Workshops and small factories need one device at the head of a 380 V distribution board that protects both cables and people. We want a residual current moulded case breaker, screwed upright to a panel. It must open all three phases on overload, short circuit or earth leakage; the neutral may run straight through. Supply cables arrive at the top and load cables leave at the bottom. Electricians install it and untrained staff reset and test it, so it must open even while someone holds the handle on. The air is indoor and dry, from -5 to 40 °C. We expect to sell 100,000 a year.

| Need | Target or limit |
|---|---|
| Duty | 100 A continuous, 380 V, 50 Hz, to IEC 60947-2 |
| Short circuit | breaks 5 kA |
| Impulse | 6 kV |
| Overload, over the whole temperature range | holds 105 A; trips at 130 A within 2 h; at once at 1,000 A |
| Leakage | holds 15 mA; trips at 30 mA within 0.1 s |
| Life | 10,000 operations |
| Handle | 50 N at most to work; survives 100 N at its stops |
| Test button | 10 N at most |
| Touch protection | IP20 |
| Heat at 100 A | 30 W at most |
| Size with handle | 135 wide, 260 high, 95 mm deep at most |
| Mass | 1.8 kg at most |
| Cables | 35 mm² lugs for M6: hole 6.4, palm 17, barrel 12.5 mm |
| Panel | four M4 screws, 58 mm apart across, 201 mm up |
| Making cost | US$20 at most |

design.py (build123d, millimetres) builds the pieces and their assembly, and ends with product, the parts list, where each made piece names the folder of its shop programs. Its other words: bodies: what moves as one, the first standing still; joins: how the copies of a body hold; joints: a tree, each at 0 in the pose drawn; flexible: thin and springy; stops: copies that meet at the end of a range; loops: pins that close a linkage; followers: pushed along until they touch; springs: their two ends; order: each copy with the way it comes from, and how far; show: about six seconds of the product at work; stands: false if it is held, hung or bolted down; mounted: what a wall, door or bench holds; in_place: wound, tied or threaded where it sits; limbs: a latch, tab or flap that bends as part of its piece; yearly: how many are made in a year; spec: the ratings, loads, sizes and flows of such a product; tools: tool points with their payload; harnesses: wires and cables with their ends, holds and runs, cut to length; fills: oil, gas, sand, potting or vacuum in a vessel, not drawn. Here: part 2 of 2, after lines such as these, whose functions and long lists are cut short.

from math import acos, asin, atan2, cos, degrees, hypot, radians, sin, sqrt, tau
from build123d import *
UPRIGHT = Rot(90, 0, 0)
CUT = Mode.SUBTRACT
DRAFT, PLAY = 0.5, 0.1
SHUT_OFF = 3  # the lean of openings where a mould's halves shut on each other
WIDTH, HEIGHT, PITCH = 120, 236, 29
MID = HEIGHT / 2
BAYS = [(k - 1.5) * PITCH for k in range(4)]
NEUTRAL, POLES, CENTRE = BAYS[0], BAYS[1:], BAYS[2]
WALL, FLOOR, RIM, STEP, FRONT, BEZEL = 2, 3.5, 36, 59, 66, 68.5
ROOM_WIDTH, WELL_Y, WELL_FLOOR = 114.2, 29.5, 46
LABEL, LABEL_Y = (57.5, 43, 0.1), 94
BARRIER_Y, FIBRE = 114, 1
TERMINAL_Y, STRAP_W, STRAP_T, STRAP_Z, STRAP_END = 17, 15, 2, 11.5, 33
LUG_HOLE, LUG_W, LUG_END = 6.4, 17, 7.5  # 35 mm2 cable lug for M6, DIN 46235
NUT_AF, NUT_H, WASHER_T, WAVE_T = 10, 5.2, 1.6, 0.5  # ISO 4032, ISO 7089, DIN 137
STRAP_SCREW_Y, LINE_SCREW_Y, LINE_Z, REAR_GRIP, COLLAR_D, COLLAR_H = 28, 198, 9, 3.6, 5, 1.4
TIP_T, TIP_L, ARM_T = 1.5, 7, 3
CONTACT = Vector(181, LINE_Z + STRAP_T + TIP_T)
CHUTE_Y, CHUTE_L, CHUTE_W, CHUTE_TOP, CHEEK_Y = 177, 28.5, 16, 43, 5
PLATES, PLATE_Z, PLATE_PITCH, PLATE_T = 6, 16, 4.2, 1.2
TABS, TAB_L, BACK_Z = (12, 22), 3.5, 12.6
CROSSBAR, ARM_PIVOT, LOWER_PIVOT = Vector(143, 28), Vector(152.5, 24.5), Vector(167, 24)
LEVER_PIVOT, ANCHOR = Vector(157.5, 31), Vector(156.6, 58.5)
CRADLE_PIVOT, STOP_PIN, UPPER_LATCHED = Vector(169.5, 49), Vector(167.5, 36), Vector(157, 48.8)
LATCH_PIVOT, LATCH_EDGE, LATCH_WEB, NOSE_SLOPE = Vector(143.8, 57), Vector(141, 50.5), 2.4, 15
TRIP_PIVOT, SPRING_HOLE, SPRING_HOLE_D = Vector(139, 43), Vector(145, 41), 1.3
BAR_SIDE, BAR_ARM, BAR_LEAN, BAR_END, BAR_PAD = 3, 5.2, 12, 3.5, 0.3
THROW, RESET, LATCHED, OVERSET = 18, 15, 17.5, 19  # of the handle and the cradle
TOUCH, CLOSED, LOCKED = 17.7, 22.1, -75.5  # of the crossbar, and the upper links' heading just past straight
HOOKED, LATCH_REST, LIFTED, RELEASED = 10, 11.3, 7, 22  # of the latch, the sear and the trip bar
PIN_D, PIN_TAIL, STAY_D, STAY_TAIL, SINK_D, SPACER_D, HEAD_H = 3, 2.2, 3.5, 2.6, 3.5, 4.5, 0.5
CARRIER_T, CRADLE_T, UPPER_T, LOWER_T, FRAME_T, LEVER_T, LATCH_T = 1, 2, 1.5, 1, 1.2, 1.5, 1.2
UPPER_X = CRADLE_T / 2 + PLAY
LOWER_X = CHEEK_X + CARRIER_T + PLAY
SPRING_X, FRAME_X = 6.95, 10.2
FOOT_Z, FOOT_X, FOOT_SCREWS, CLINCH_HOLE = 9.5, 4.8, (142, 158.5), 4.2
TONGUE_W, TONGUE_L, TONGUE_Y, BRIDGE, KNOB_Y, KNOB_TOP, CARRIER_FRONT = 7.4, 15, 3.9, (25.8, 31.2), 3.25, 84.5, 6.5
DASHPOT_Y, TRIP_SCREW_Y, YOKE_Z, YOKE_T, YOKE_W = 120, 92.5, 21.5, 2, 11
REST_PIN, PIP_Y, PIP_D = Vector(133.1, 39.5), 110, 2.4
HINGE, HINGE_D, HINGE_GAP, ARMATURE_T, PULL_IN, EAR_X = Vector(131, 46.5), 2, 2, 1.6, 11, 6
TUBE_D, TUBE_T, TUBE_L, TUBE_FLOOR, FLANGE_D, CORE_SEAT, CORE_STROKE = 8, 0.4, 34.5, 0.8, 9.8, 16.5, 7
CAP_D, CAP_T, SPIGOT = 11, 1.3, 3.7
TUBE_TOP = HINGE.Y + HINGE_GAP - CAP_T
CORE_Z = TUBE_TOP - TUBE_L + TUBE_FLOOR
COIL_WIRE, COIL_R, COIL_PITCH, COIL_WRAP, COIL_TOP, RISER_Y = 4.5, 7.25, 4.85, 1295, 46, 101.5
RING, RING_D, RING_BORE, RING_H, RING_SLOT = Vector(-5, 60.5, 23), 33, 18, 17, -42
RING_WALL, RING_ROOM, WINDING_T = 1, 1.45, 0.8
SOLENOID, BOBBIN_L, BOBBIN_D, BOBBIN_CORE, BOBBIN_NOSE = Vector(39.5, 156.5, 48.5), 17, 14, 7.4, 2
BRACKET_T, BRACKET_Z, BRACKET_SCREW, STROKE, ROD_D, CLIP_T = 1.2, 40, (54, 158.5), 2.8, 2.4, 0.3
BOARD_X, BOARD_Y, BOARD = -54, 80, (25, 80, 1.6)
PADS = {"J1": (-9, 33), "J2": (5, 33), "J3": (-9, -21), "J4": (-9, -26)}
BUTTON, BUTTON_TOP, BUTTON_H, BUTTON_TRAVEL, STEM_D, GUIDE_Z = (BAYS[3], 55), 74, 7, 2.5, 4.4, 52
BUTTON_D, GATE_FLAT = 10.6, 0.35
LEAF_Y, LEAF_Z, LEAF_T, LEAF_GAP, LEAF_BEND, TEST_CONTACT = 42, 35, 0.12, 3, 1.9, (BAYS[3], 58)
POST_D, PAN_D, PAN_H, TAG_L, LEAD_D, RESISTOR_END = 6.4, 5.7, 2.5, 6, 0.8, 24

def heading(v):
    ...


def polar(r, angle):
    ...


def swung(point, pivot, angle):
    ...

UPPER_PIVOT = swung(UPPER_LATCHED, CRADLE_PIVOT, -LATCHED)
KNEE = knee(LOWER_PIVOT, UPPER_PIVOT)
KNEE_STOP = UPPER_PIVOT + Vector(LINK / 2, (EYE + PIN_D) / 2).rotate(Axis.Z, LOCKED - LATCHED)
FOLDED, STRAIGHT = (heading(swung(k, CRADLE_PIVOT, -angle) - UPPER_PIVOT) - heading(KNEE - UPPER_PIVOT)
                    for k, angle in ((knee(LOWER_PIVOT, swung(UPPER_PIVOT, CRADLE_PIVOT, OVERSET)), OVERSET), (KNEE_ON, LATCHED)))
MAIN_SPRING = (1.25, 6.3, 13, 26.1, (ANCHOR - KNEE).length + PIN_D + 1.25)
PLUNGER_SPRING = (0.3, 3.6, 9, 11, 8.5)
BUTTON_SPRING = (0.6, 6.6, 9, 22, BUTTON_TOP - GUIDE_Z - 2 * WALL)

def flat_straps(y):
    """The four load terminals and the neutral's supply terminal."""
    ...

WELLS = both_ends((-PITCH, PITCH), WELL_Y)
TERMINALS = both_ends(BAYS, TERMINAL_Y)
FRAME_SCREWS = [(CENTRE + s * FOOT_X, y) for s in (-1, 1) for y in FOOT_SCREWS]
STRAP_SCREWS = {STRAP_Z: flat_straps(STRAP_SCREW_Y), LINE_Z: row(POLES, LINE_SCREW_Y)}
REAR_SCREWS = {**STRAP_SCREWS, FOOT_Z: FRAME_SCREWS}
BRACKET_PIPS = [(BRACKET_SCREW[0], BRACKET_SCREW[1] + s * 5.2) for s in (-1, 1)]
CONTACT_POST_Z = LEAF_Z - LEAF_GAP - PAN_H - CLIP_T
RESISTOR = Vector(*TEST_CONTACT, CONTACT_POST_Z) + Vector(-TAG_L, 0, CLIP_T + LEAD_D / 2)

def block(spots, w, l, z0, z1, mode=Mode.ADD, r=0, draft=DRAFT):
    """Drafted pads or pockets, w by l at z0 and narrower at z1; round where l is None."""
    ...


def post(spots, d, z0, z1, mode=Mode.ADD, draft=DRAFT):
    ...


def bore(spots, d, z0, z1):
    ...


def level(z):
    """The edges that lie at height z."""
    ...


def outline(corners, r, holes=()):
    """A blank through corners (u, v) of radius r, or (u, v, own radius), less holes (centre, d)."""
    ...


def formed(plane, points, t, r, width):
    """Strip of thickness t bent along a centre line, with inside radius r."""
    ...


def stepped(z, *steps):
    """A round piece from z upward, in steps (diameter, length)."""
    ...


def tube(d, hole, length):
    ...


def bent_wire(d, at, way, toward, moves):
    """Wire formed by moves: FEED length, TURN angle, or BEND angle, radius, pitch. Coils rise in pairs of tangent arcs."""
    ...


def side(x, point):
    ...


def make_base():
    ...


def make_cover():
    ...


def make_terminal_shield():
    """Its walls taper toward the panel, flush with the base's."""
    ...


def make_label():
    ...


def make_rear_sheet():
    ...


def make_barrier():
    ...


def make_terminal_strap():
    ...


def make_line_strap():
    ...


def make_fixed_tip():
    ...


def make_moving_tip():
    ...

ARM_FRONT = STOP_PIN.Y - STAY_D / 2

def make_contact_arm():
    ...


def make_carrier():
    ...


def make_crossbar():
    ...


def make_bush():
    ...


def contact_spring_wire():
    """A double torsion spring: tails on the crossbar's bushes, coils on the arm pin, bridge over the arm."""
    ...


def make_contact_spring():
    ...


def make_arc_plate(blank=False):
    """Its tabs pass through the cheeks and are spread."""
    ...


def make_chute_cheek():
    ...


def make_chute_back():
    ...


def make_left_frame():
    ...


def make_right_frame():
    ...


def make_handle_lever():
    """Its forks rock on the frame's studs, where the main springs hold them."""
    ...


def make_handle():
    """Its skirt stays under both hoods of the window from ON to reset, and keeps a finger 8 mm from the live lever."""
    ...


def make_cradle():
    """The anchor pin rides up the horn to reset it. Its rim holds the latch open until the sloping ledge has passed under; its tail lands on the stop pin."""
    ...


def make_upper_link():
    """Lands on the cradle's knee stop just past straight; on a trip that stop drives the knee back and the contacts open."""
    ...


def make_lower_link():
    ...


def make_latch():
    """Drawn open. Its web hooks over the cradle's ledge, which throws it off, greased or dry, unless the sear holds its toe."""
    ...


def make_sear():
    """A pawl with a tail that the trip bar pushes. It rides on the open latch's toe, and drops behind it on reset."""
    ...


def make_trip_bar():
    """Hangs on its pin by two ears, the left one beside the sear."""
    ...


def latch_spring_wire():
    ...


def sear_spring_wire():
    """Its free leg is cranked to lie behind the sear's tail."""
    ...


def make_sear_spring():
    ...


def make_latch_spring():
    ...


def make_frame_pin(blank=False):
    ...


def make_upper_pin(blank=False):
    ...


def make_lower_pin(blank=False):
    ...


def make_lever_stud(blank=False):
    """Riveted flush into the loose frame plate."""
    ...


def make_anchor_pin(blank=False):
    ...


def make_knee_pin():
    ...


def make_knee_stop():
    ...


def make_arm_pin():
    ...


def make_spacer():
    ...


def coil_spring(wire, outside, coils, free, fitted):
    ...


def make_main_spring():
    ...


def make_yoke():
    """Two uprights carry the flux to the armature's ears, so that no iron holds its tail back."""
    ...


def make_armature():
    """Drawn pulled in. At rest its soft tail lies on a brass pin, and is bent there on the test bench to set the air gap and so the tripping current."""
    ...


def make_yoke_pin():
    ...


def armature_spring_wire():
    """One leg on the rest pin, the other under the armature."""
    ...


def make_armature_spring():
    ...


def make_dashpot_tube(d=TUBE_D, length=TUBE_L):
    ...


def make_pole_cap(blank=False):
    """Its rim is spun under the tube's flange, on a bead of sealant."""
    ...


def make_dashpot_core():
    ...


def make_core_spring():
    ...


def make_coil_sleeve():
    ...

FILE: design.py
def series_coil_wire():
    start = 7
    rise = COIL_TOP - COIL_WIRE / 2 - COIL_PITCH * COIL_WRAP / 360 - COIL_R - start
    return COIL_WIRE, Vector(COIL_R, -2 * COIL_R - 2, start), Vector(0, 0, 1), Vector(0, 1, 0), [
        ("FEED", rise), ("BEND", 90, COIL_R, 0), ("FEED", COIL_R + 2), ("TURN", 90), ("BEND", COIL_WRAP, COIL_R, COIL_PITCH), ("FEED", 12.5)]


def make_series_coil():
    return bent_wire(*series_coil_wire())


def make_coil_terminal():
    t, riser, top = STRAP_T, RISER_Y - TRIP_SCREW_Y, COIL_TOP - YOKE_Z - YOKE_T + STRAP_T / 2
    with BuildPart() as terminal:
        formed(Plane.YZ.offset(-YOKE_W / 2), [(-5, t / 2), (riser, t / 2), (riser, top), (riser + 10.5, top)], t, 0.8 * t, YOKE_W)
        bore([(0, 0)], 4.5, 0, t)
    return terminal.part


# Leakage trip

def make_ring_cup(step=0.15):
    with BuildPart() as cup:
        post([(0, 0)], RING_D - 2 * step, 0, RING_H / 2)
        if step:
            post([(0, 0)], RING_D, 0, 3.3)
        fillet(cup.edges().sort_by(Axis.Z)[-1], 0.8)
        post([(0, 0)], RING_D - 2 * RING_WALL, 0, RING_H / 2 - RING_WALL, CUT)
        post([(0, 0)], RING_BORE + 2 * RING_WALL, RING_H / 2, 0)
        fillet(level(RING_H / 2 - RING_WALL), RING_WALL / 2)
        post([(0, 0)], RING_BORE + 0.15, RING_H / 2, 0, CUT)
    return cup.part


def wire_slot():
    with BuildPart() as slot:
        block([(0, -RING_D / 2)], 2.9, 4, 0, 6.5, draft=SHUT_OFF)
    return slot.part


def make_ring_lid():
    with BuildPart() as lid:
        add(make_ring_cup(step=0))
        add(wire_slot(), mode=CUT)
    return lid.part


def make_ring_core():
    inset = 2 * (RING_ROOM + WINDING_T)
    return tube(RING_D - inset, RING_BORE + inset, RING_H - inset)


def make_ring_winding():
    with BuildPart() as winding:
        with Locations((0, 0, -WINDING_T)):
            add(tube(RING_D - 2 * RING_ROOM, RING_BORE + 2 * RING_ROOM, RING_H - 2 * RING_ROOM))
        add(make_ring_core(), mode=CUT)
        block([(0, 2 - RING_D / 2)], 0.8, 2, 8, 9, CUT, draft=0)  # where the inner end comes out
    return winding.part


def make_board():
    with BuildPart() as board:
        Box(*BOARD, align=(Align.CENTER, Align.CENTER, Align.MIN))
    return board.part


BOBBIN_END = BOBBIN_L / 2 + BOBBIN_NOSE
PLUNGER_SEAT, ROD_TIP = 1.5 - BOBBIN_END, -3.2 - BOBBIN_END
PLUNGER_FACE = PLUNGER_SEAT + PLUNGER_SPRING[4]


def make_bobbin():
    with BuildPart() as bobbin:
        add(stepped(-BOBBIN_END, (BOBBIN_CORE, BOBBIN_NOSE), (BOBBIN_D, 1), (BOBBIN_CORE, BOBBIN_L - 2), (BOBBIN_D, 1), (BOBBIN_CORE, BOBBIN_NOSE)))
        post([(0, 0)], 5.5, BOBBIN_END, PLUNGER_FACE - STROKE, CUT)
        post([(0, 0)], 4, PLUNGER_FACE - STROKE, PLUNGER_SEAT, CUT)
        bore([(0, 0)], ROD_D + 0.3, PLUNGER_SEAT, -BOBBIN_END)
    return bobbin.part


def make_solenoid_coil():
    return tube(BOBBIN_D - 1, BOBBIN_CORE, BOBBIN_L - 2)


def make_plunger():
    return stepped(ROD_TIP, (ROD_D, PLUNGER_FACE - ROD_TIP), (5, 13))


def make_plunger_spring():
    return coil_spring(*PLUNGER_SPRING)


def make_solenoid_frame():
    """The solenoid's iron path; the bobbin's noses are bonded into its slots."""
    t, y, axis = BRACKET_T, (BOBBIN_L + BRACKET_T) / 2 + PLAY, SOLENOID.Z - BRACKET_Z
    screw, *pips = (Vector(*p, SOLENOID.Z) - SOLENOID for p in (BRACKET_SCREW, *BRACKET_PIPS))
    tab = [screw + Vector(p) for p in ((-screw.X, -8), (3.5, -8), (3.5, 8), (-3.5, 8), (-3.5, 2), (-screw.X, 2))]
    with BuildPart() as bracket:
        formed(Plane.YZ.offset(-6), [(-y, axis + 4), (-y, t / 2), (y, t / 2), (y, axis + 4)], t, 0.7, 12)
        extrude(outline(tab, 1.5, [(screw, 3.4), *[(p, PIP_D + PLAY) for p in pips]]), t, (0, 0, 1))
        with BuildSketch(Plane.XZ):
            with Locations((0, axis)):
                Circle((BOBBIN_CORE + PLAY) / 2)
                Rectangle(BOBBIN_CORE + PLAY, 5, align=(Align.CENTER, Align.MIN))
        extrude(amount=BOBBIN_END, both=True, mode=CUT)
    return bracket.part


# Test circuit

def make_test_button():
    """When its cap lands in the cover it has bent the leaf onto the contact screw."""
    tip = LEAF_Z + LEAF_T - LEAF_BEND + BUTTON_TRAVEL - BUTTON_TOP
    with BuildPart() as button:
        post([(0, 0)], BUTTON_D, -BUTTON_H, 0)
        fillet(button.edges().sort_by(Axis.Z)[-1], 0.8)
        block([(BUTTON_D - GATE_FLAT, 0)], BUTTON_D, BUTTON_D, 0, -BUTTON_H, CUT)  # a flat keeps the gate's scar off the cover's collar
        post([(0, 0)], 7.6, -BUTTON_H, -WALL, CUT)
        post([(0, 0)], STEM_D + 0.3, -WALL, tip)
        fillet(button.edges().sort_by(Axis.Z)[0], 1.5)
    return button.part


def make_button_spring():
    return coil_spring(*BUTTON_SPRING)


def make_test_leaf():
    with BuildPart() as leaf:
        extrude(outline([(-3.5, -6), (0, -6), (0, -3.5), (3.5, -3.5), (3.5, 21.5, 3.4), (-3.5, 21.5, 3.4)], 0.5, [((0, 0), 3.2)]), LEAF_T, (0, 0, 1))
    return leaf.part


# Bought parts

def pan_screw(d, length, head, high):
    with BuildPart() as screw:
        add(stepped(-length, (d, length), (head, high)))
        fillet(screw.edges().sort_by(Axis.Z)[-1], 0.5 * high)
        for w, l in ((0.55 * head, 0.2 * d), (0.2 * d, 0.55 * head)):
            block([(0, 0)], w, l, high, 0.4 * high, CUT, draft=0)
    return screw.part


def make_nut():
    with BuildPart() as nut:
        with BuildSketch():
            RegularPolygon(NUT_AF / 2, 6, major_radius=False)
            Circle(3, mode=CUT)
        extrude(amount=NUT_H)
    return nut.part


def make_clinch_nut():
    with BuildPart() as nut:
        add(stepped(-0.9, (CLINCH_HOLE, 0.9), (6.3, 1.5)))
        bore([(0, 0)], 3, -0.9, 1.5)
    return nut.part


def make_resistor():
    return stepped(-6, (LEAD_D, RESISTOR_END - 10), (4.5, 12), (LEAD_D, 4))


def make_solder_tag():
    with BuildPart() as tag:
        with BuildSketch():
            Circle(PAN_D / 2)
            SlotCenterPoint((-TAG_L / 2, 0), (0, 0), 3)
            Circle(1.6, mode=CUT)
        extrude(amount=CLIP_T)
    return tag.part


def at(x, y, z, turn=(0, 0, 0)):
    return UPRIGHT * Location((x, y, z), turn)


def on(x, pivot, angle=0):
    """A piece on a pivot, turned about it."""
    return at(*side(x, pivot), (angle, 0, 0))


def across(x, pivot, hand=1):
    """A round piece on a pivot, its axis across the poles."""
    return at(*side(x, pivot), (0, 90 * hand, 0))


def along(centre, y, turn=0):
    """A round piece with its axis toward the supply end."""
    return at(centre.X, centre.Y + y, centre.Z, (-90, 0, turn))


if __name__ == "__main__":
    shield, strap, line_strap, fixed_tip, moving_tip = make_terminal_shield(), make_terminal_strap(), make_line_strap(), make_fixed_tip(), make_moving_tip()
    arm, arm_pin, carrier, bush, contact_spring = make_contact_arm(), make_arm_pin(), make_carrier(), make_bush(), make_contact_spring()
    arc_plate, cheek, chute_back = make_arc_plate(), make_chute_cheek(), make_chute_back()
    frame_pin, stud, spacer, upper_link, lower_link, main_spring = make_frame_pin(), make_lever_stud(), make_spacer(), make_upper_link(), make_lower_link(), make_main_spring()
    yoke, armature, yoke_pin, armature_spring = make_yoke(), make_armature(), make_yoke_pin(), make_armature_spring()
    dashpot, cap, core, core_spring = make_dashpot_tube(), make_pole_cap(), make_dashpot_core(), make_core_spring()
    sleeve, series_coil, coil_terminal = make_coil_sleeve(), make_series_coil(), make_coil_terminal()
    terminal_screw, nut, washer, wave_washer = pan_screw(6, 12, 12, 4.6), make_nut(), tube(12, LUG_HOLE, WASHER_T), tube(12, LUG_HOLE, WAVE_T)
    rear_screw, cover_screw, small_screw, trip_screw = pan_screw(3, 6, 5.6, 2.4), pan_screw(3, 20, PAN_D, PAN_H), pan_screw(3, 8, PAN_D, PAN_H), pan_screw(4, 14, 7.6, 3.3)
    frame_screw, clinch_nut, rear_washer, trip_washer = pan_screw(3, 8, 5.6, 2.4), make_clinch_nut(), tube(7, 3.2, WAVE_T), tube(9, 4.3, WAVE_T)
    pull = heading(ANCHOR - KNEE)
    assembly = Compound(children=[
        UPRIGHT * make_base(),  # Base-1
        UPRIGHT * make_cover(),  # Cover-1
        at(0, 0, 0) * shield,  # Terminal shield-1
        at(0, HEIGHT, 0, (0, 0, 180)) * shield,  # Terminal shield-2
        at(CENTRE + 1, LABEL_Y, FRONT) * make_label(),  # Label-1
        at(0, MID, 0) * make_rear_sheet(),  # Rear sheet-1
        at(ROOM_WIDTH / 2, BARRIER_Y, RIM, (0, DRAFT, 0)) * make_barrier(),  # Barrier-1
        *[at(x, y, STRAP_Z, (0, 0, 180 * (y > MID))) * strap for x, y in flat_straps(TERMINAL_Y)],  # Terminal strap
        *[at(x, HEIGHT - TERMINAL_Y, STRAP_Z) * line_strap for x in POLES],  # Line strap
        *[at(x, y, STRAP_Z - NUT_H, (0, 0, 90)) * nut for x, y in TERMINALS],  # Terminal nut
        *[at(x, y, STRAP_Z + STRAP_T) * washer for x, y in TERMINALS],  # Washer
        *[at(x, y, STRAP_Z + STRAP_T + WASHER_T) * wave_washer for x, y in TERMINALS],  # Spring washer
        *[at(x, y, STRAP_Z + STRAP_T + WASHER_T + WAVE_T) * terminal_screw for x, y in TERMINALS],  # Terminal screw
        *[at(x, y, z - REAR_GRIP - WAVE_T) * rear_washer for z, spots in REAR_SCREWS.items() for x, y in spots],  # Rear washer
        *[at(x, y, z - REAR_GRIP - WAVE_T, (180, 0, 0)) * rear_screw for z, spots in STRAP_SCREWS.items() for x, y in spots],  # Rear screw
        *[at(x, y, FOOT_Z - REAR_GRIP - WAVE_T, (180, 0, 0)) * frame_screw for x, y in FRAME_SCREWS],  # Frame screw
        *[at(x, y, FOOT_Z + FRAME_T) * clinch_nut for x, y in FRAME_SCREWS],  # Clinch nut
        *[at(x, y, WELL_FLOOR) * cover_screw for x, y in WELLS],  # Cover screw
        *[at(x, CONTACT.X, CONTACT.Y - TIP_T) * fixed_tip for x in POLES],  # Fixed tip
        *[on(x, swung(CONTACT, CROSSBAR, TOUCH), TOUCH) * moving_tip for x in POLES],  # Moving tip
        *[on(x, ARM_PIVOT) * arm for x in POLES],  # Contact arm
        *[across(x, ARM_PIVOT) * arm_pin for x in POLES],  # Arm pin
        *[on(x, ARM_PIVOT) * contact_spring for x in POLES],  # Contact spring
        *[on(x, CROSSBAR) * carrier for x in POLES],  # Carrier
        *[across(x + s * LOWER_X, CROSSBAR, s) * bush for x in POLES for s in (-1, 1)],  # Bush
        on(CENTRE, CROSSBAR, 45) * make_crossbar(),  # Crossbar-1
        *[at(x, CHUTE_Y, PLATE_Z + k * PLATE_PITCH) * arc_plate for x in POLES for k in range(PLATES)],  # Arc plate
        *[at(x + u, CHUTE_Y, 0) * cheek for x in POLES for u in (-CHUTE_W / 2 - FIBRE, CHUTE_W / 2)],  # Chute cheek
        *[at(x, CHUTE_Y + CHUTE_L + 0.2 + FIBRE, (CHUTE_TOP + BACK_Z) / 2, (90, 0, 0)) * chute_back for x in POLES],  # Chute back
        at(CENTRE, 0, 0) * make_left_frame(),  # Left frame-1
        at(CENTRE, 0, 0) * make_right_frame(),  # Right frame-1
        *[across(CENTRE, p) * frame_pin for p in (TRIP_PIVOT, CRADLE_PIVOT, STOP_PIN)],  # Frame pin
        *[across(CENTRE + s * UPPER_X, CRADLE_PIVOT, s) * spacer for s in (-1, 1)],  # Spacer
        *[across(CENTRE + s * x, p, s * way) * stud for x, p, way in ((FRAME_X + FRAME_T, LEVER_PIVOT, -1), (FRAME_X, LATCH_PIVOT, 1)) for s in (-1, 1)],  # Lever stud
        on(CENTRE, LEVER_PIVOT) * make_handle_lever(),  # Handle lever-1
        on(CENTRE, LEVER_PIVOT) * make_handle(),  # Handle-1
        across(CENTRE, ANCHOR) * make_anchor_pin(),  # Anchor pin-1
        on(CENTRE, CRADLE_PIVOT) * make_cradle(),  # Cradle-1
        *[on(CENTRE + x, UPPER_PIVOT, heading(KNEE - UPPER_PIVOT)) * upper_link for x in (-UPPER_X - UPPER_T, UPPER_X)],  # Upper link
        *[on(CENTRE + x, LOWER_PIVOT, heading(KNEE - LOWER_PIVOT)) * lower_link for x in (-LOWER_X - LOWER_T, LOWER_X)],  # Lower link
        across(CENTRE, UPPER_PIVOT) * make_upper_pin(),  # Upper pin-1
        across(CENTRE, LOWER_PIVOT) * make_lower_pin(),  # Lower pin-1
        across(CENTRE, KNEE) * make_knee_pin(),  # Knee pin-1
        across(CENTRE, KNEE_STOP) * make_knee_stop(),  # Knee stop-1
        *[on(CENTRE + s * SPRING_X, KNEE - polar((PIN_D + MAIN_SPRING[0]) / 2, pull), pull - 90) * Rot(0, 0, 90) * main_spring for s in (-1, 1)],  # Main spring
        on(CENTRE, LATCH_PIVOT) * make_latch(),  # Latch-1
        on(CENTRE - FRAME_X + PLAY, TRIP_PIVOT, LIFTED) * make_sear(),  # Sear-1
        on(CENTRE, TRIP_PIVOT) * make_sear_spring(),  # Sear spring-1
        on(CENTRE, TRIP_PIVOT) * make_latch_spring(),  # Latch spring-1
        on(CENTRE, TRIP_PIVOT, -BAR_LEAN) * make_trip_bar(),  # Trip bar-1
        *[at(x, DASHPOT_Y, YOKE_Z) * yoke for x in POLES],  # Yoke
        *[on(x, HINGE, -PULL_IN) * armature for x in POLES],  # Armature
        *[across(x, p) * yoke_pin for p in (REST_PIN, HINGE) for x in POLES],  # Yoke pin
        *[on(x, HINGE) * armature_spring for x in POLES],  # Armature spring
        *[at(x, DASHPOT_Y, TUBE_TOP - TUBE_L) * dashpot for x in POLES],  # Dashpot tube
        *[at(x, DASHPOT_Y, TUBE_TOP) * cap for x in POLES],  # Pole cap
        *[at(x, DASHPOT_Y, CORE_Z) * core for x in POLES],  # Dashpot core
        *[at(x, DASHPOT_Y, CORE_Z + CORE_SEAT) * core_spring for x in POLES],  # Core spring
        *[at(x, DASHPOT_Y, YOKE_Z + YOKE_T) * sleeve for x in POLES],  # Coil sleeve
        *[at(x, DASHPOT_Y, 0) * series_coil for x in POLES],  # Series coil
        *[at(x, TRIP_SCREW_Y, YOKE_Z + YOKE_T) * coil_terminal for x in POLES],  # Coil terminal
        *[at(x, TRIP_SCREW_Y, YOKE_Z + YOKE_T + STRAP_T) * trip_washer for x in POLES],  # Trip washer
        *[at(x, TRIP_SCREW_Y, YOKE_Z + YOKE_T + STRAP_T + WAVE_T) * trip_screw for x in POLES],  # Trip screw
        along(RING, 0) * Rot(180, 0, 0) * make_ring_cup(),  # Ring cup-1
        along(RING, 0, RING_SLOT) * make_ring_lid(),  # Ring lid-1
        along(RING, RING_WALL + WINDING_T - RING_H / 2) * make_ring_core(),  # Ring core-1
        along(RING, RING_WALL + WINDING_T - RING_H / 2, RING_SLOT) * make_ring_winding(),  # Ring winding-1
        at(BOARD_X, BOARD_Y, FLOOR + BOARD[0] / 2, (0, 90, 0)) * make_board(),  # Board-1
        at(SOLENOID.X, SOLENOID.Y, BRACKET_Z) * make_solenoid_frame(),  # Solenoid frame-1
        along(SOLENOID, 0) * make_bobbin(),  # Bobbin-1
        along(SOLENOID, 1 - BOBBIN_L / 2) * make_solenoid_coil(),  # Solenoid coil-1
        along(SOLENOID, 0) * make_plunger(),  # Plunger-1
        along(SOLENOID, PLUNGER_SEAT) * make_plunger_spring(),  # Plunger spring-1
        along(SOLENOID, -BOBBIN_END - CLIP_T) * tube(4.5, ROD_D - PLAY, CLIP_T),  # Plunger clip-1
        at(*BUTTON, BUTTON_TOP) * make_test_button(),  # Test button-1
        at(*BUTTON, GUIDE_Z + WALL) * make_button_spring(),  # Button spring-1
        at(*BUTTON, GUIDE_Z - CLIP_T) * tube(9, STEM_D - PLAY, CLIP_T),  # Button clip-1
        at(BUTTON[0], LEAF_Y, LEAF_Z) * make_test_leaf(),  # Test leaf-1
        along(RESISTOR, 0) * make_resistor(),  # Test resistor-1
        at(*TEST_CONTACT, CONTACT_POST_Z) * make_solder_tag(),  # Solder tag-1
        at(*TEST_CONTACT, CONTACT_POST_Z + CLIP_T) * small_screw,  # Contact screw-1
        at(BUTTON[0], LEAF_Y, LEAF_Z + LEAF_T) * small_screw,  # Small screw-1
        at(*BRACKET_SCREW, BRACKET_Z + BRACKET_T) * small_screw,  # Small screw-2
    ])


def spot(x, y, z):
    """A point or direction of the drawing, with the breaker upright."""
    return [x, -z, y]


def pole(n, *names):
    return [f"{name}-{n}" for name in names]


def copies(name, last, first=1):
    return [f"{name}-{n}" for n in range(first, last + 1)]


def made(material, finish, *names, **more):
    return {name: {"folder": name.lower().replace(" ", "_"), "material": material, "finish": finish, **more} for name in names}


def hinge(name, parent, x, pivot, way=1, **more):
    return {"name": name, "type": "hinge", "on": parent, "moves": name, "at": spot(*side(x, pivot)), "axis": [way, 0, 0], **more}


def slide(name, point, axis, travel):
    return {"name": name, "type": "slide", "on": "case", "moves": name, "at": spot(*point), "axis": axis, "range": [0, travel]}


def stop(joint, value, *between):
    return {"joint": joint, "at": value, "between": between}


def spring(copy, body, start, other, end):
    return {"copy": copy, "from": [body, spot(*start)], "to": [other, spot(*end)]}


def put(way, *names, travel=60):
    return {"put": names, "from": way, "travel": travel}


def group(name, first, *steps):
    return {"group": name, "steps": [{"put": [first]}, *steps]}


def end(copy, by, point, way, **more):
    return point, way, {"on": copy, "by": by, "at": spot(*point), "out": spot(*way), **more}


def pad(ref):
    x, y = PADS[ref]
    return (BOARD_X + BOARD[2], BOARD_Y + y, FLOOR + BOARD[0] / 2 - x), RIGHT, {"board": "Board-1", "ref": ref, "out": RIGHT}


def wire(name, net, kind, start, finish, *points, dressed=True):
    """One wire, led in a fair curve through the points, and glued down at those that name a copy; a joint takes 1 mm of it.
    Welded wires are joined on the bench, before the works go into the base."""
    path = Spline(start[0], *[tuple(p)[:3] for p in points], finish[0], tangents=(Vector(start[1]).normalized(), -Vector(finish[1]).normalized()), tangent_scalars=(1, 1))
    ends, via, done = {"a": start[2], "b": finish[2]}, ["a"], 0
    dabs = {f"dab {k}": (path.param_at_point(p[:3]), p[3]) for k, p in enumerate(map(tuple, points)) if p[3:]}
    for mark, (u, _) in {**dabs, "b": (1, None)}.items():
        length, joints = path.length * (u - done), sum(ends[e].get("by") != "lead" for e in (via[-1], mark) if e in ends)
        n = round(length / 5)
        via += [round(length - joints, 1), *[spot(*path @ (done + (u - done) * k / n)) for k in range(1, n)], mark]
        done = u
    return {"name": name, "after": "Terminal strap-5" if start[2].get("by") == "weld" else "Small screw-2", "ends": ends, "wires": [[net, "a.1", "b.1", *kind]],
            "holds": {mark: {"by": "glue", "on": copy, "at": spot(*path @ u), "along": spot(*path % u)} for mark, (u, copy) in dabs.items()},
            "runs": [{"via": via, "dressed": dressed}]}


def lead(n, net, start, above, corner, below, way):
    """A main conductor, through its quarter of the sensing ring to load terminal n."""
    through = [RING + Vector(corner[0] * LEAD_R, s * RING_H / 3, corner[1] * LEAD_R) for s in (1, 0, -1)]
    strap = end(f"Terminal strap-{n}", "weld", (BAYS[n - 1] + 3, STRAP_END - 2, STRAP_Z + STRAP_T + WELD_H), way)
    return wire(f"{net} lead", net, MAIN_WIRE, start, strap, *above, *through, *below)


def flange(n, way):
    """It stands clear above the base's rim, and is welded last because its lead covers the trip's screw."""
    return end(f"Coil terminal-{n}", "weld", (POLES[n - 1], RISER_Y + 4, COIL_TOP + STRAP_T + WELD_H), way, after="Trip screw-3")


def ring_slot(y):
    way = Vector(0, 0, 1).rotate(Axis.Y, RING_SLOT)
    return end("Ring winding-1", "solder", RING + Vector(0, y) + way * (RING_D - RING_WALL) / 2, way)


def solenoid_tail(y):
    return end("Solenoid coil-1", "lead", SOLENOID + Vector(BOBBIN_D / 2 - 0.5, y), RIGHT)


MAIN_WIRE, BRAID, LEAD_R, WELD_H = ("20 mm2 PTFE white", 100), ("16 mm2 silicone brown", 100), 3.4, 1.8
RED_WIRE, GREEN_WIRE, BLACK_WIRE = ((f"0.25 mm2 silicone {colour}", 0.1) for colour in ("red", "green", "black"))  # a trip draws 1.5 A for 30 ms
RIGHT, LEFT, UP, DOWN, OUT, BACK = [1, 0, 0], [-1, 0, 0], [0, 0, 1], [0, 0, -1], [0, -1, 0], [0, 1, 0]
NUMBERED, FRAMES = list(enumerate(POLES, 1)), ("Left frame-1", "Right frame-1")
YELLOW_ZINC, RED, WHITE, BLACK = "brass", "#d81e1e plastic", "#e8e4da plastic", "#141414 plastic"

product = {
    "name": "Residual current moulded case breaker, 100 A, 3 poles and neutral",
    "yearly": 100000,
    "pieces": {
        **made("BMC", BLACK, "Base"),
        **made("PC V0", "clear", "Cover"),
        **made("ABS V0", BLACK, "Terminal shield"),
        **made("polyester film", "clear", "Label"),
        **made("vulcanised fibre", "#cfc8b4 plastic", "Barrier", "Rear sheet"),
        **made("vulcanised fibre", "#9a3428 plastic", "Chute cheek", "Chute back"),
        **made("copper ETP", "silver", "Terminal strap", "Line strap", "Contact arm", "Coil terminal"),
        **made("copper ETP", "copper", "Series coil"),
        **made("silver contact AgSnO2", "silver", "Fixed tip", "Moving tip"),
        **made("steel DC01", YELLOW_ZINC, "Arc plate", set=True),
        **made("steel DC01", YELLOW_ZINC, "Carrier", "Upper link", "Lower link", "Yoke", "Armature", "Solenoid frame"),
        **made("structural steel S355", YELLOW_ZINC, "Left frame", "Right frame"),
        **made("steel C45", YELLOW_ZINC, "Handle lever"),
        **made("case-hardening steel 16MnCr5", YELLOW_ZINC, "Cradle", "Latch", "Sear"),
        **made("cold-heading steel C10C", "zinc steel", "Arm pin", "Knee pin", "Knee stop", "Dashpot core", "Plunger"),
        **made("cold-heading steel C10C", "zinc steel", "Frame pin", "Lever stud", "Anchor pin", "Upper pin", "Lower pin", "Pole cap", set=True),
        **made("brass C260", "brass", "Spacer", "Dashpot tube", "Yoke pin"),
        **made("spring steel", "spring steel", "Main spring", "Core spring", "Plunger spring"),
        **made("stainless steel 304", "stainless steel", "Button spring"),
        **made("spring steel", YELLOW_ZINC, "Contact spring", flexible=True),
        **made("spring steel", "spring steel", "Latch spring", "Sear spring", "Armature spring", flexible=True),
        **made("phosphor bronze", "phosphor bronze", "Test leaf"),
        **made("bakelite", "#7a3a30 plastic", "Crossbar"),
        **made("PBT-GF30 V0", WHITE, "Bush", "Trip bar", "Ring cup", "Ring lid"),
        **made("PA6-GF30 V0", BLACK, "Bobbin"),
        **made("PA6-GF30 V0", RED, "Handle", "Test button"),
        **made("filament-wound GRP", "#9a3428 plastic", "Coil sleeve"),
        **made("nanocrystalline iron ribbon", "steel", "Ring core"),
        **made("copper winding", "copper", "Ring winding", "Solenoid coil"),
        **made("FR4", "#1d3a26 plastic", "Board"),
        "Terminal screw": {"bought": "ISO7045 M6x12"},
        "Terminal nut": {"bought": "ISO4032 M6"},
        "Washer": {"bought": "ISO7089 M6"},
        "Spring washer": {"bought": "DIN137 M6"},
        "Rear screw": {"bought": "ISO7045 M3x6"},
        "Frame screw": {"bought": "ISO7045 M3x8"},
        "Clinch nut": {"bought": "CLINCH M3"},
        "Rear washer": {"bought": "DIN137 M3"},
        "Trip washer": {"bought": "DIN137 M4", "finish": YELLOW_ZINC},
        "Cover screw": {"bought": "TAPPING 3x20", "finish": YELLOW_ZINC},
        "Trip screw": {"bought": "TAPPING 4x14", "finish": YELLOW_ZINC},
        "Small screw": {"bought": "TAPPING 3x8"},
        "Contact screw": {"bought": "TAPPING 3x8", "finish": YELLOW_ZINC},
        **{name: {"bought": f"push-on retaining clip for a {d} mm shaft", "material": "spring steel", "finish": "zinc steel", "grams": grams, "flexible": True}
           for name, d, grams in (("Plunger clip", ROD_D, 0.03), ("Button clip", STEM_D, 0.1))},
        "Solder tag": {"bought": "solder tag M3, tinned brass", "material": "brass", "finish": "silver", "grams": 0.1},
        "Test resistor": {"bought": "flameproof fusible resistor 3.3 kohm 2 W", "material": "ceramic", "finish": "#7d8f9a paint", "grams": 0.7},
    },
    "bodies": {
        "case": ["Base-1"],
        "handle": ["Handle-1", "Handle lever-1", "Anchor pin-1"],
        "cradle": ["Cradle-1", "Knee stop-1"],
        "upper link": [*copies("Upper link", 2), "Upper pin-1", "Knee pin-1"],
        "lower link": [*copies("Lower link", 2), "Lower pin-1"],
        "crossbar": ["Crossbar-1", *copies("Carrier", 3), *copies("Bush", 6)],
        "latch": ["Latch-1"],
        "sear": ["Sear-1"],
        "trip bar": ["Trip bar-1"],
        "plunger": ["Plunger-1", "Plunger clip-1"],
        "button": ["Test button-1", "Button clip-1"],
        **{f"arm {n}": pole(n, "Contact arm", "Moving tip", "Arm pin") for n, x in NUMBERED},
        **{f"armature {n}": pole(n, "Armature") for n, x in NUMBERED},
        **{f"core {n}": pole(n, "Dashpot core") for n, x in NUMBERED},
    },

    "joins": [
        *[[shield, "Base-1", "press"] for shield in copies("Terminal shield", 2)],
        ["Label-1", "Cover-1", "glue"], ["Rear sheet-1", "Base-1", "glue"], ["Barrier-1", "Base-1", "glue"], ["Board-1", "Base-1", "glue"],
        *[[pin, plate, "stake"] for pin in copies("Frame pin", 3) for plate in FRAMES],
        *[[stud, plate, "stake"] for stud, plate in zip(copies("Lever stud", 4), 2 * FRAMES)],
        *[[nut, FRAMES[k // 2], "press"] for k, nut in enumerate(copies("Clinch nut", 4))],
        *[[name, "Crossbar-1", "crimp"] for name in copies("Carrier", 3)],  # their cheeks are swaged shut on the square
        *[[name, "Crossbar-1", "press"] for name in copies("Bush", 6)],
        ["Anchor pin-1", "Handle lever-1", "stake"],
        *[[f"{end} pin-1", link, "stake"] for end in ("Upper", "Lower") for link in copies(f"{end} link", 2)],
        *[["Knee pin-1", link, "press"] for link in copies("Upper link", 2)], ["Knee stop-1", "Cradle-1", "press"],  # both pins are knurled
        ["Handle-1", "Handle lever-1", "press"],
        # The ring lies in its saddle with no join: the four stiff leads through it hold it there
        ["Ring lid-1", "Ring cup-1", "glue"], ["Ring winding-1", "Ring core-1", "glue"], ["Ring winding-1", "Ring cup-1", "glue"],
        ["Solenoid coil-1", "Bobbin-1", "glue"], ["Bobbin-1", "Solenoid frame-1", "glue"],
        ["Button clip-1", "Test button-1", "clamp"], ["Plunger clip-1", "Plunger-1", "clamp"],
        ["Test resistor-1", "Solder tag-1", "solder"],
        # Tips and coil tails are hard soldered with silver, between electrodes; the sealed dashpots are soft soldered to their yokes
        *[[*pole(n, a, b), how] for n, x in NUMBERED for a, b, how in (
            ("Fixed tip", "Line strap", "solder"), ("Moving tip", "Contact arm", "solder"), ("Series coil", "Coil terminal", "solder"),
            ("Dashpot tube", "Yoke", "solder"), ("Pole cap", "Dashpot tube", "crimp"), ("Arm pin", "Contact arm", "press"))],
        *[[pin, yoke, "press"] for pin, yoke in zip(copies("Yoke pin", 6), 2 * copies("Yoke", 3))],
        *[[plate, cheek, "stake"] for n, x in NUMBERED for plate in copies("Arc plate", n * PLATES)[-PLATES:] for cheek in copies("Chute cheek", 2 * n)[-2:]],
    ],
    "joints": [
        # Pivots and latch faces are greased
        hinge("trip bar", "case", CENTRE, TRIP_PIVOT, range=[0, RELEASED]),
        hinge("sear", "case", CENTRE, TRIP_PIVOT, range=[-LIFTED, RELEASED - LIFTED]),
        hinge("latch", "case", CENTRE, LATCH_PIVOT, -1, range=[-LATCH_REST, 0], after={"cradle": OVERSET}),
        hinge("cradle", "case", CENTRE, CRADLE_PIVOT, range=[0, OVERSET]),
        # The handle itself drives the cradle down; once latched, the cradle stands at LATCHED and not at OVERSET
        hinge("handle", "case", CENTRE, LEVER_PIVOT, -1, range=[-RESET, THROW], after={"cradle": OVERSET}),
        hinge("crossbar", "case", CENTRE, CROSSBAR, -1, range=[0, CLOSED], after={"cradle": LATCHED, "handle": THROW}),
        hinge("upper link", "cradle", CENTRE, UPPER_PIVOT, range=[FOLDED, STRAIGHT], after={"cradle": OVERSET, "handle": THROW}),
        hinge("lower link", "crossbar", CENTRE, LOWER_PIVOT),
        *[hinge(f"arm {n}", "crossbar", x, ARM_PIVOT, range=[0, 7]) for n, x in NUMBERED],  # the contacts' overtravel; a fault can blow an arm further
        *[hinge(f"armature {n}", "case", x, HINGE, range=[0, PULL_IN]) for n, x in NUMBERED],
        *[slide(f"core {n}", (x, DASHPOT_Y, CORE_Z), OUT, CORE_STROKE) for n, x in NUMBERED],
        slide("plunger", SOLENOID, DOWN, STROKE),
        slide("button", (*BUTTON, BUTTON_TOP), BACK, BUTTON_TRAVEL),
    ],
    "loops": [{"between": ["upper link", "lower link"], "at": spot(*side(CENTRE, KNEE)), "axis": RIGHT}],
    "limbs": [{"name": "leaf", "of": "Test leaf-1", "box": [[-4, POST_D / 2, -1], [4, 22, 1]], "at": spot(BUTTON[0], LEAF_Y + POST_D / 2, LEAF_Z), "axis": LEFT, "range": [0, 11.7]}],
    "followers": [
        *[{"joint": f"arm {n}", "between": pole(n, "Moving tip", "Fixed tip"), "toward": -1} for n, x in NUMBERED],
        {"joint": "latch", "between": ["Latch-1", "Cradle-1"], "toward": -1},
        {"joint": "trip bar", "between": ["Trip bar-1", "Plunger-1", *copies("Armature", 3)], "toward": -1},
        {"joint": "sear", "between": ["Sear-1", "Trip bar-1", "Latch-1"], "toward": -1},
        {"joint": "leaf", "between": ["leaf", "Test button-1"], "toward": -1},
    ],
    "stops": [
        stop("handle", THROW, "Handle lever-1", "Left frame-1"), stop("handle", -RESET, "Anchor pin-1", "Left frame-1"),
        stop("cradle", 0, "Cradle-1", "Frame pin-3"),
        stop("crossbar", 0, "Contact arm-2", "Frame pin-3"), stop("upper link", STRAIGHT, "Upper link-1", "Knee stop-1"),
        stop("trip bar", 0, "Trip bar-1", "Left frame-1"), stop("sear", -LIFTED, "Sear-1", "Trip bar-1"), stop("latch", -LATCH_REST, "Latch-1", "Sear-1"),
        stop("plunger", 0, "Plunger clip-1", "Bobbin-1"), stop("plunger", STROKE, "Plunger-1", "Bobbin-1"),
        stop("button", 0, "Button clip-1", "Cover-1"), stop("button", BUTTON_TRAVEL, "Test button-1", "Cover-1"),
        *[stop(f"{joint} {n}", value, *pole(n, a, b)) for n, x in NUMBERED for joint, value, a, b in (
            ("armature", 0, "Armature", "Yoke pin"), ("armature", PULL_IN, "Armature", "Pole cap"),
            ("core", 0, "Dashpot core", "Dashpot tube"), ("core", CORE_STROKE, "Dashpot core", "Pole cap"))],
    ],
    "springs": [
        *[spring(f"Main spring-{n}", "upper link", side(CENTRE + s * SPRING_X, KNEE), "handle", side(CENTRE + s * SPRING_X, ANCHOR)) for n, s in ((1, -1), (2, 1))],
        *[spring(f"Contact spring-{n}", "crossbar", side(x, ARM_PIVOT) + contact_spring_wire()[1], f"arm {n}", (x, 173, ARM_FRONT)) for n, x in NUMBERED],
        *[spring(f"Armature spring-{n}", "case", side(x, HINGE) + armature_spring_wire()[1], f"armature {n}", side(x + 0.7, HINGE + Vector(-3.8, 2.6))) for n, x in NUMBERED],
        *[spring(f"Core spring-{n}", f"core {n}", (x, DASHPOT_Y, CORE_Z + CORE_SEAT), "case", (x, DASHPOT_Y, TUBE_TOP - SPIGOT)) for n, x in NUMBERED],
        spring("Latch spring-1", "latch", side(CENTRE, TRIP_PIVOT) + latch_spring_wire()[1], "case", side(CENTRE + FRAME_X + FRAME_T, SPRING_HOLE)),
        spring("Sear spring-1", "sear", side(CENTRE, TRIP_PIVOT) + sear_spring_wire()[1], "case", side(CENTRE - FRAME_X - FRAME_T, SPRING_HOLE)),
        spring("Plunger spring-1", "case", SOLENOID + Vector(0, PLUNGER_SEAT), "plunger", SOLENOID + Vector(0, PLUNGER_FACE)),
        spring("Button spring-1", "case", (*BUTTON, GUIDE_Z + WALL), "button", (*BUTTON, BUTTON_TOP - WALL)),
    ],
    "harnesses": [
        lead(1, "N", end("Terminal strap-5", "weld", (NEUTRAL + 3, HEIGHT - STRAP_END + 2, STRAP_Z + STRAP_T + WELD_H), (0, -1, 0.1)),
             [(-41, 175, 16.5), (-41, 147, 16), (-38, 116, 14), (-32, 96, 16.5), (-17.5, 79, 19.5)], (-1, -1), [(-14.5, 45, 18.5), (-28, 38, 17)], (1, 0.8, 0.2)),
        lead(2, "L1", flange(1, (0, -1, 0.1)), [(-13, 93, 47.5), (-10, 80, 33)], (-1, 1), [], (0.2, 1, 0.6)),
        lead(3, "L2", flange(2, (-0.1, -1, 0.1)), [(11, 93, 47.5), (2.5, 80, 33)], (1, 1), [(2, 42, 24.5)], (-1, 0.6, 0.6)),
        lead(4, "L3", flange(3, (-0.4, -1, 0.1)), [(36, 92, 45), (10, 79, 23)], (1, -1), [(7, 43.5, 17.5), (32, 38.5, 16.5)], (-1, 0.7, 0.15)),
        *[wire(f"Braid {n}", f"L{n}", BRAID, end(f"Contact arm-{n}", "weld", (x, 139, 19.5), (0.3, -0.8, -1)),
               end(f"Series coil-{n}", "weld", (x + COIL_R, 105.75, 9), (-0.1, 1, -0.15)), dressed=False) for n, x in NUMBERED],
        wire("Ring start", "REF", RED_WIRE, ring_slot(5), pad("J3"), (-20, 65.5, 39.5), (-31, 70, 42), (-36, 88, 48), (-40, 98, 47), (-46, 94, 38), (-46, 68, 29)),
        wire("Ring finish", "SENSE", GREEN_WIRE, ring_slot(3), pad("J4"), (-22, 63, 42.5), (-32, 64.5, 44.5), (-39, 70, 42), (-41, 74, 35), (-42, 60, 26)),
        wire("Board supply", "L1", RED_WIRE, end("Coil terminal-1", "solder", (-9.5, 104, 48), (0.2, -1, 0.6)), pad("J1"),
             (-10, 95, 53), (-13, 86, 53), (-21, 81, 50), (-33, 89, 44), (-40, 93, 39), (-46, 108, 31)),
        wire("Test supply", "L1", RED_WIRE, end("Coil terminal-1", "solder", (-10, 100.5, 42), (0.3, -1, 0)),
             end("Test resistor-1", "solder", RESISTOR + Vector(0, RESISTOR_END - 1), (-1, -0.3, 0.2)), (-6, 89, 44), (6, 78, 42), (27, 77, 36)),
        wire("Test return", "N", RED_WIRE, end("Test leaf-1", "solder", (BUTTON[0] - 3.5, LEAF_Y - 5, LEAF_Z), (-1, 0.3, 0.2)),
             end("Terminal strap-1", "solder", (NEUTRAL - 4, STRAP_END - 2, STRAP_Z + STRAP_T), (0.1, 0.4, 1)),
             (16, 51, 40), (-7, 66, 46), (-23, 72, 49), (-36, 69, 48), (-41, 59, 42), (-44, 42, 31)),
        # The solenoid's wires leave on the side away from the arc, and are glued to the barrier and the floor
        wire("Solenoid feed", "L3", BLACK_WIRE, solenoid_tail(-6.5), end("Coil terminal-3", "solder", (49, 101.5, 36), (1, 0.5, 0)),
             (52.5, 147.5, 47.5), (55.4, 139, 46, "Barrier-1"), (55.3, 129, 45.5), (55.3, 118, 44, "Barrier-1"), (54.3, 107, 39)),
        wire("Solenoid return", "COM", BLACK_WIRE, solenoid_tail(-4.5), pad("J2"), (53.5, 149, 45), (55.3, 139, 42, "Barrier-1"), (55.3, 129, 41), (55.3, 118, 38.5, "Barrier-1"),
             (55, 104, 24), (54, 90, 8), (44, 81, 4.8), (30, 80, 4.3, "Base-1"), (0, 80, 4.6), (-28, 81, 4.3, "Base-1"), (-44, 92, 5), (-46, 107, 8)),
    ],
    "order": [
        *[group(f"fixed contact {n}", f"Line strap-{n}", put(OUT, f"Fixed tip-{n}")) for n, x in NUMBERED],
        *[group(f"pole {n}", f"Contact arm-{n}", put(BACK, f"Moving tip-{n}"), put(OUT, f"Carrier-{n}"), put(OUT, f"Contact spring-{n}"), put(RIGHT, f"Arm pin-{n}")) for n, x in NUMBERED],
        *[group(f"chute {n}", f"Chute cheek-{2 * n - 1}", put(RIGHT, *copies("Arc plate", n * PLATES)[-PLATES:]), put(RIGHT, f"Chute cheek-{2 * n}")) for n, x in NUMBERED],
        *[group(f"coil {n}", f"Series coil-{n}", put(OUT, f"Coil terminal-{n}")) for n, x in NUMBERED],
        *[group(f"dashpot {n}", f"Dashpot tube-{n}", *[put(OUT, name) for name in pole(n, "Dashpot core", "Core spring", "Pole cap")]) for n, x in NUMBERED],
        *[group(f"trip {n}", f"Yoke-{n}", *[put(OUT, name) for name in (f"Coil sleeve-{n}", f"@coil {n}", f"@dashpot {n}", *pole(n, "Armature spring", "Armature"))],
                put(LEFT, f"Yoke pin-{n + 3}", f"Yoke pin-{n}")) for n, x in NUMBERED],
        # Pins are spun over once both their plates are on, and the main springs are stretched onto the anchor pin
        group("cradle", "Cradle-1", put(RIGHT, "Upper pin-1", "Knee stop-1"), put(LEFT, "Upper link-1"), put(RIGHT, "Upper link-2")),
        group("toggle", "@pole 2", put(RIGHT, "Crossbar-1"), put(RIGHT, "Lower pin-1"), put(LEFT, "Lower link-1"), put(RIGHT, "Lower link-2"), put(OUT, "@cradle"), put(RIGHT, "Knee pin-1"),
              put(RIGHT, "Frame pin-2"), put(LEFT, "Bush-3", "Spacer-1", "Main spring-1"), put(RIGHT, "Bush-4", "Spacer-2", "Main spring-2")),
        group("latch", "Trip bar-1", put(UP, "Latch spring-1", "Sear spring-1"), put(OUT, "Latch-1"), put(LEFT, "Sear-1"), put(LEFT, "Frame pin-1")),
        group("left frame", "Left frame-1", put(OUT, *copies("Clinch nut", 2)), put(LEFT, "Lever stud-1"), put(RIGHT, "Lever stud-3")),
        group("right frame", "Right frame-1", put(OUT, *copies("Clinch nut", 4, 3)), put(RIGHT, "Lever stud-2"), put(LEFT, "Lever stud-4")),
        group("mechanism", "@right frame", put(LEFT, "@toggle"), {"put": ["@latch"], "path": [[-4, 0, 0], [0, 0, -60]]}, put(LEFT, "Frame pin-3"),
              put(LEFT, "@left frame"), put(OUT, "Handle lever-1"), put(LEFT, "Anchor pin-1"),
              *[put(LEFT, name) for name in ("Bush-2", "@pole 1", "Bush-1")], *[put(RIGHT, name) for name in ("Bush-5", "@pole 3", "Bush-6")]),
        group("ring", "Ring core-1", {"put": ["Ring winding-1"], "in_place": "wound"}, put(DOWN, "Ring cup-1"), put(UP, "Ring lid-1")),
        group("wound bobbin", "Bobbin-1", {"put": ["Solenoid coil-1"], "in_place": "wound"}, put(UP, "Plunger spring-1"), put(UP, "Plunger-1"), put(DOWN, "Plunger clip-1")),
        group("solenoid", "Solenoid frame-1", put(OUT, "@wound bobbin")),
        group("cover", "Cover-1", put(OUT, "Button spring-1"), put(OUT, "Test button-1"), put(BACK, "Button clip-1"), put(OUT, "Label-1")),
        group("works", "@mechanism", *[put(OUT, f"@trip {n}") for n, x in NUMBERED], put(OUT, "@ring"), put(OUT, *copies("Terminal strap", 5))),  # in an open welding jig
        {"put": ["Base-1"]},
        put(OUT, *copies("Terminal nut", 8)), *[put(OUT, f"@fixed contact {n}") for n, x in NUMBERED],
        put(OUT, "@works"), put(BACK, *copies("Rear washer", 12)), put(BACK, *copies("Rear screw", 8), *copies("Frame screw", 4)),
        put(OUT, *copies("Trip washer", 3)), put(OUT, *copies("Trip screw", 3)),
        put(OUT, "@solenoid"), put(OUT, "Board-1", "Solder tag-1", "Barrier-1"), put(OUT, "Contact screw-1", "Test resistor-1"),
        put(OUT, "Test leaf-1"), put(OUT, *copies("Small screw", 2)),
        *[put(OUT, f"@chute {n}") for n, x in NUMBERED], put(OUT, *copies("Chute back", 3)),
        put(OUT, "Handle-1"), put(OUT, "@cover"), put(OUT, *copies("Cover screw", 4)), put(BACK, "Rear sheet-1"),
        *[put(OUT, *copies(name, 8)) for name in ("Washer", "Spring washer", "Terminal screw")],
        put(OUT, *copies("Terminal shield", 2)),
    ],
    "show": [
        {"move": {"handle": -RESET, "cradle": OVERSET, "crossbar": 0}, "seconds": 1.2},
        {"move": {"handle": -RESET * LATCHED / OVERSET, "cradle": LATCHED, "crossbar": 0}, "seconds": 0.3},
        {"move": {"handle": THROW}, "seconds": 1.2},
        {"move": {"upper link": STRAIGHT, "cradle": LATCHED}, "seconds": 0.4},
        {"move": {"button": BUTTON_TRAVEL}, "seconds": 1},
        {"move": {"plunger": STROKE}, "seconds": 0.3},
        {"move": {"cradle": 0, "upper link": 0, "handle": 0}, "seconds": 0.6},
        {"move": {"button": 0, "plunger": 0}, "seconds": 0.8},
    ],
    "fills": [{"in": name, "of": "silicone oil", "litres": 0.00037} for name in copies("Dashpot tube", 3)],  # 100 cSt; a tenth of the room is left for it to swell when hot
    "spec": {
        # IP20 holds from the front, and at the ends with a web or a sleeved lug in each arch
        "volts": 380, "amps": 100, "hz": 50, "ka": 5, "bil_kv": 6, "watts_lost": 25, "ip": 20, "grams": 1400, "size": [WIDTH, KNOB_TOP, HEIGHT],
        "mates": [[strap, "lug M6"] for strap in copies("Terminal strap", 5) + copies("Line strap", 3)],
        "swap": {"pull": OUT, "grip": "Base-1", "release": "four panel screws", "live": False, "tools": True},
    },
    "stands": False,
    "mounted": ["Base-1"],
}
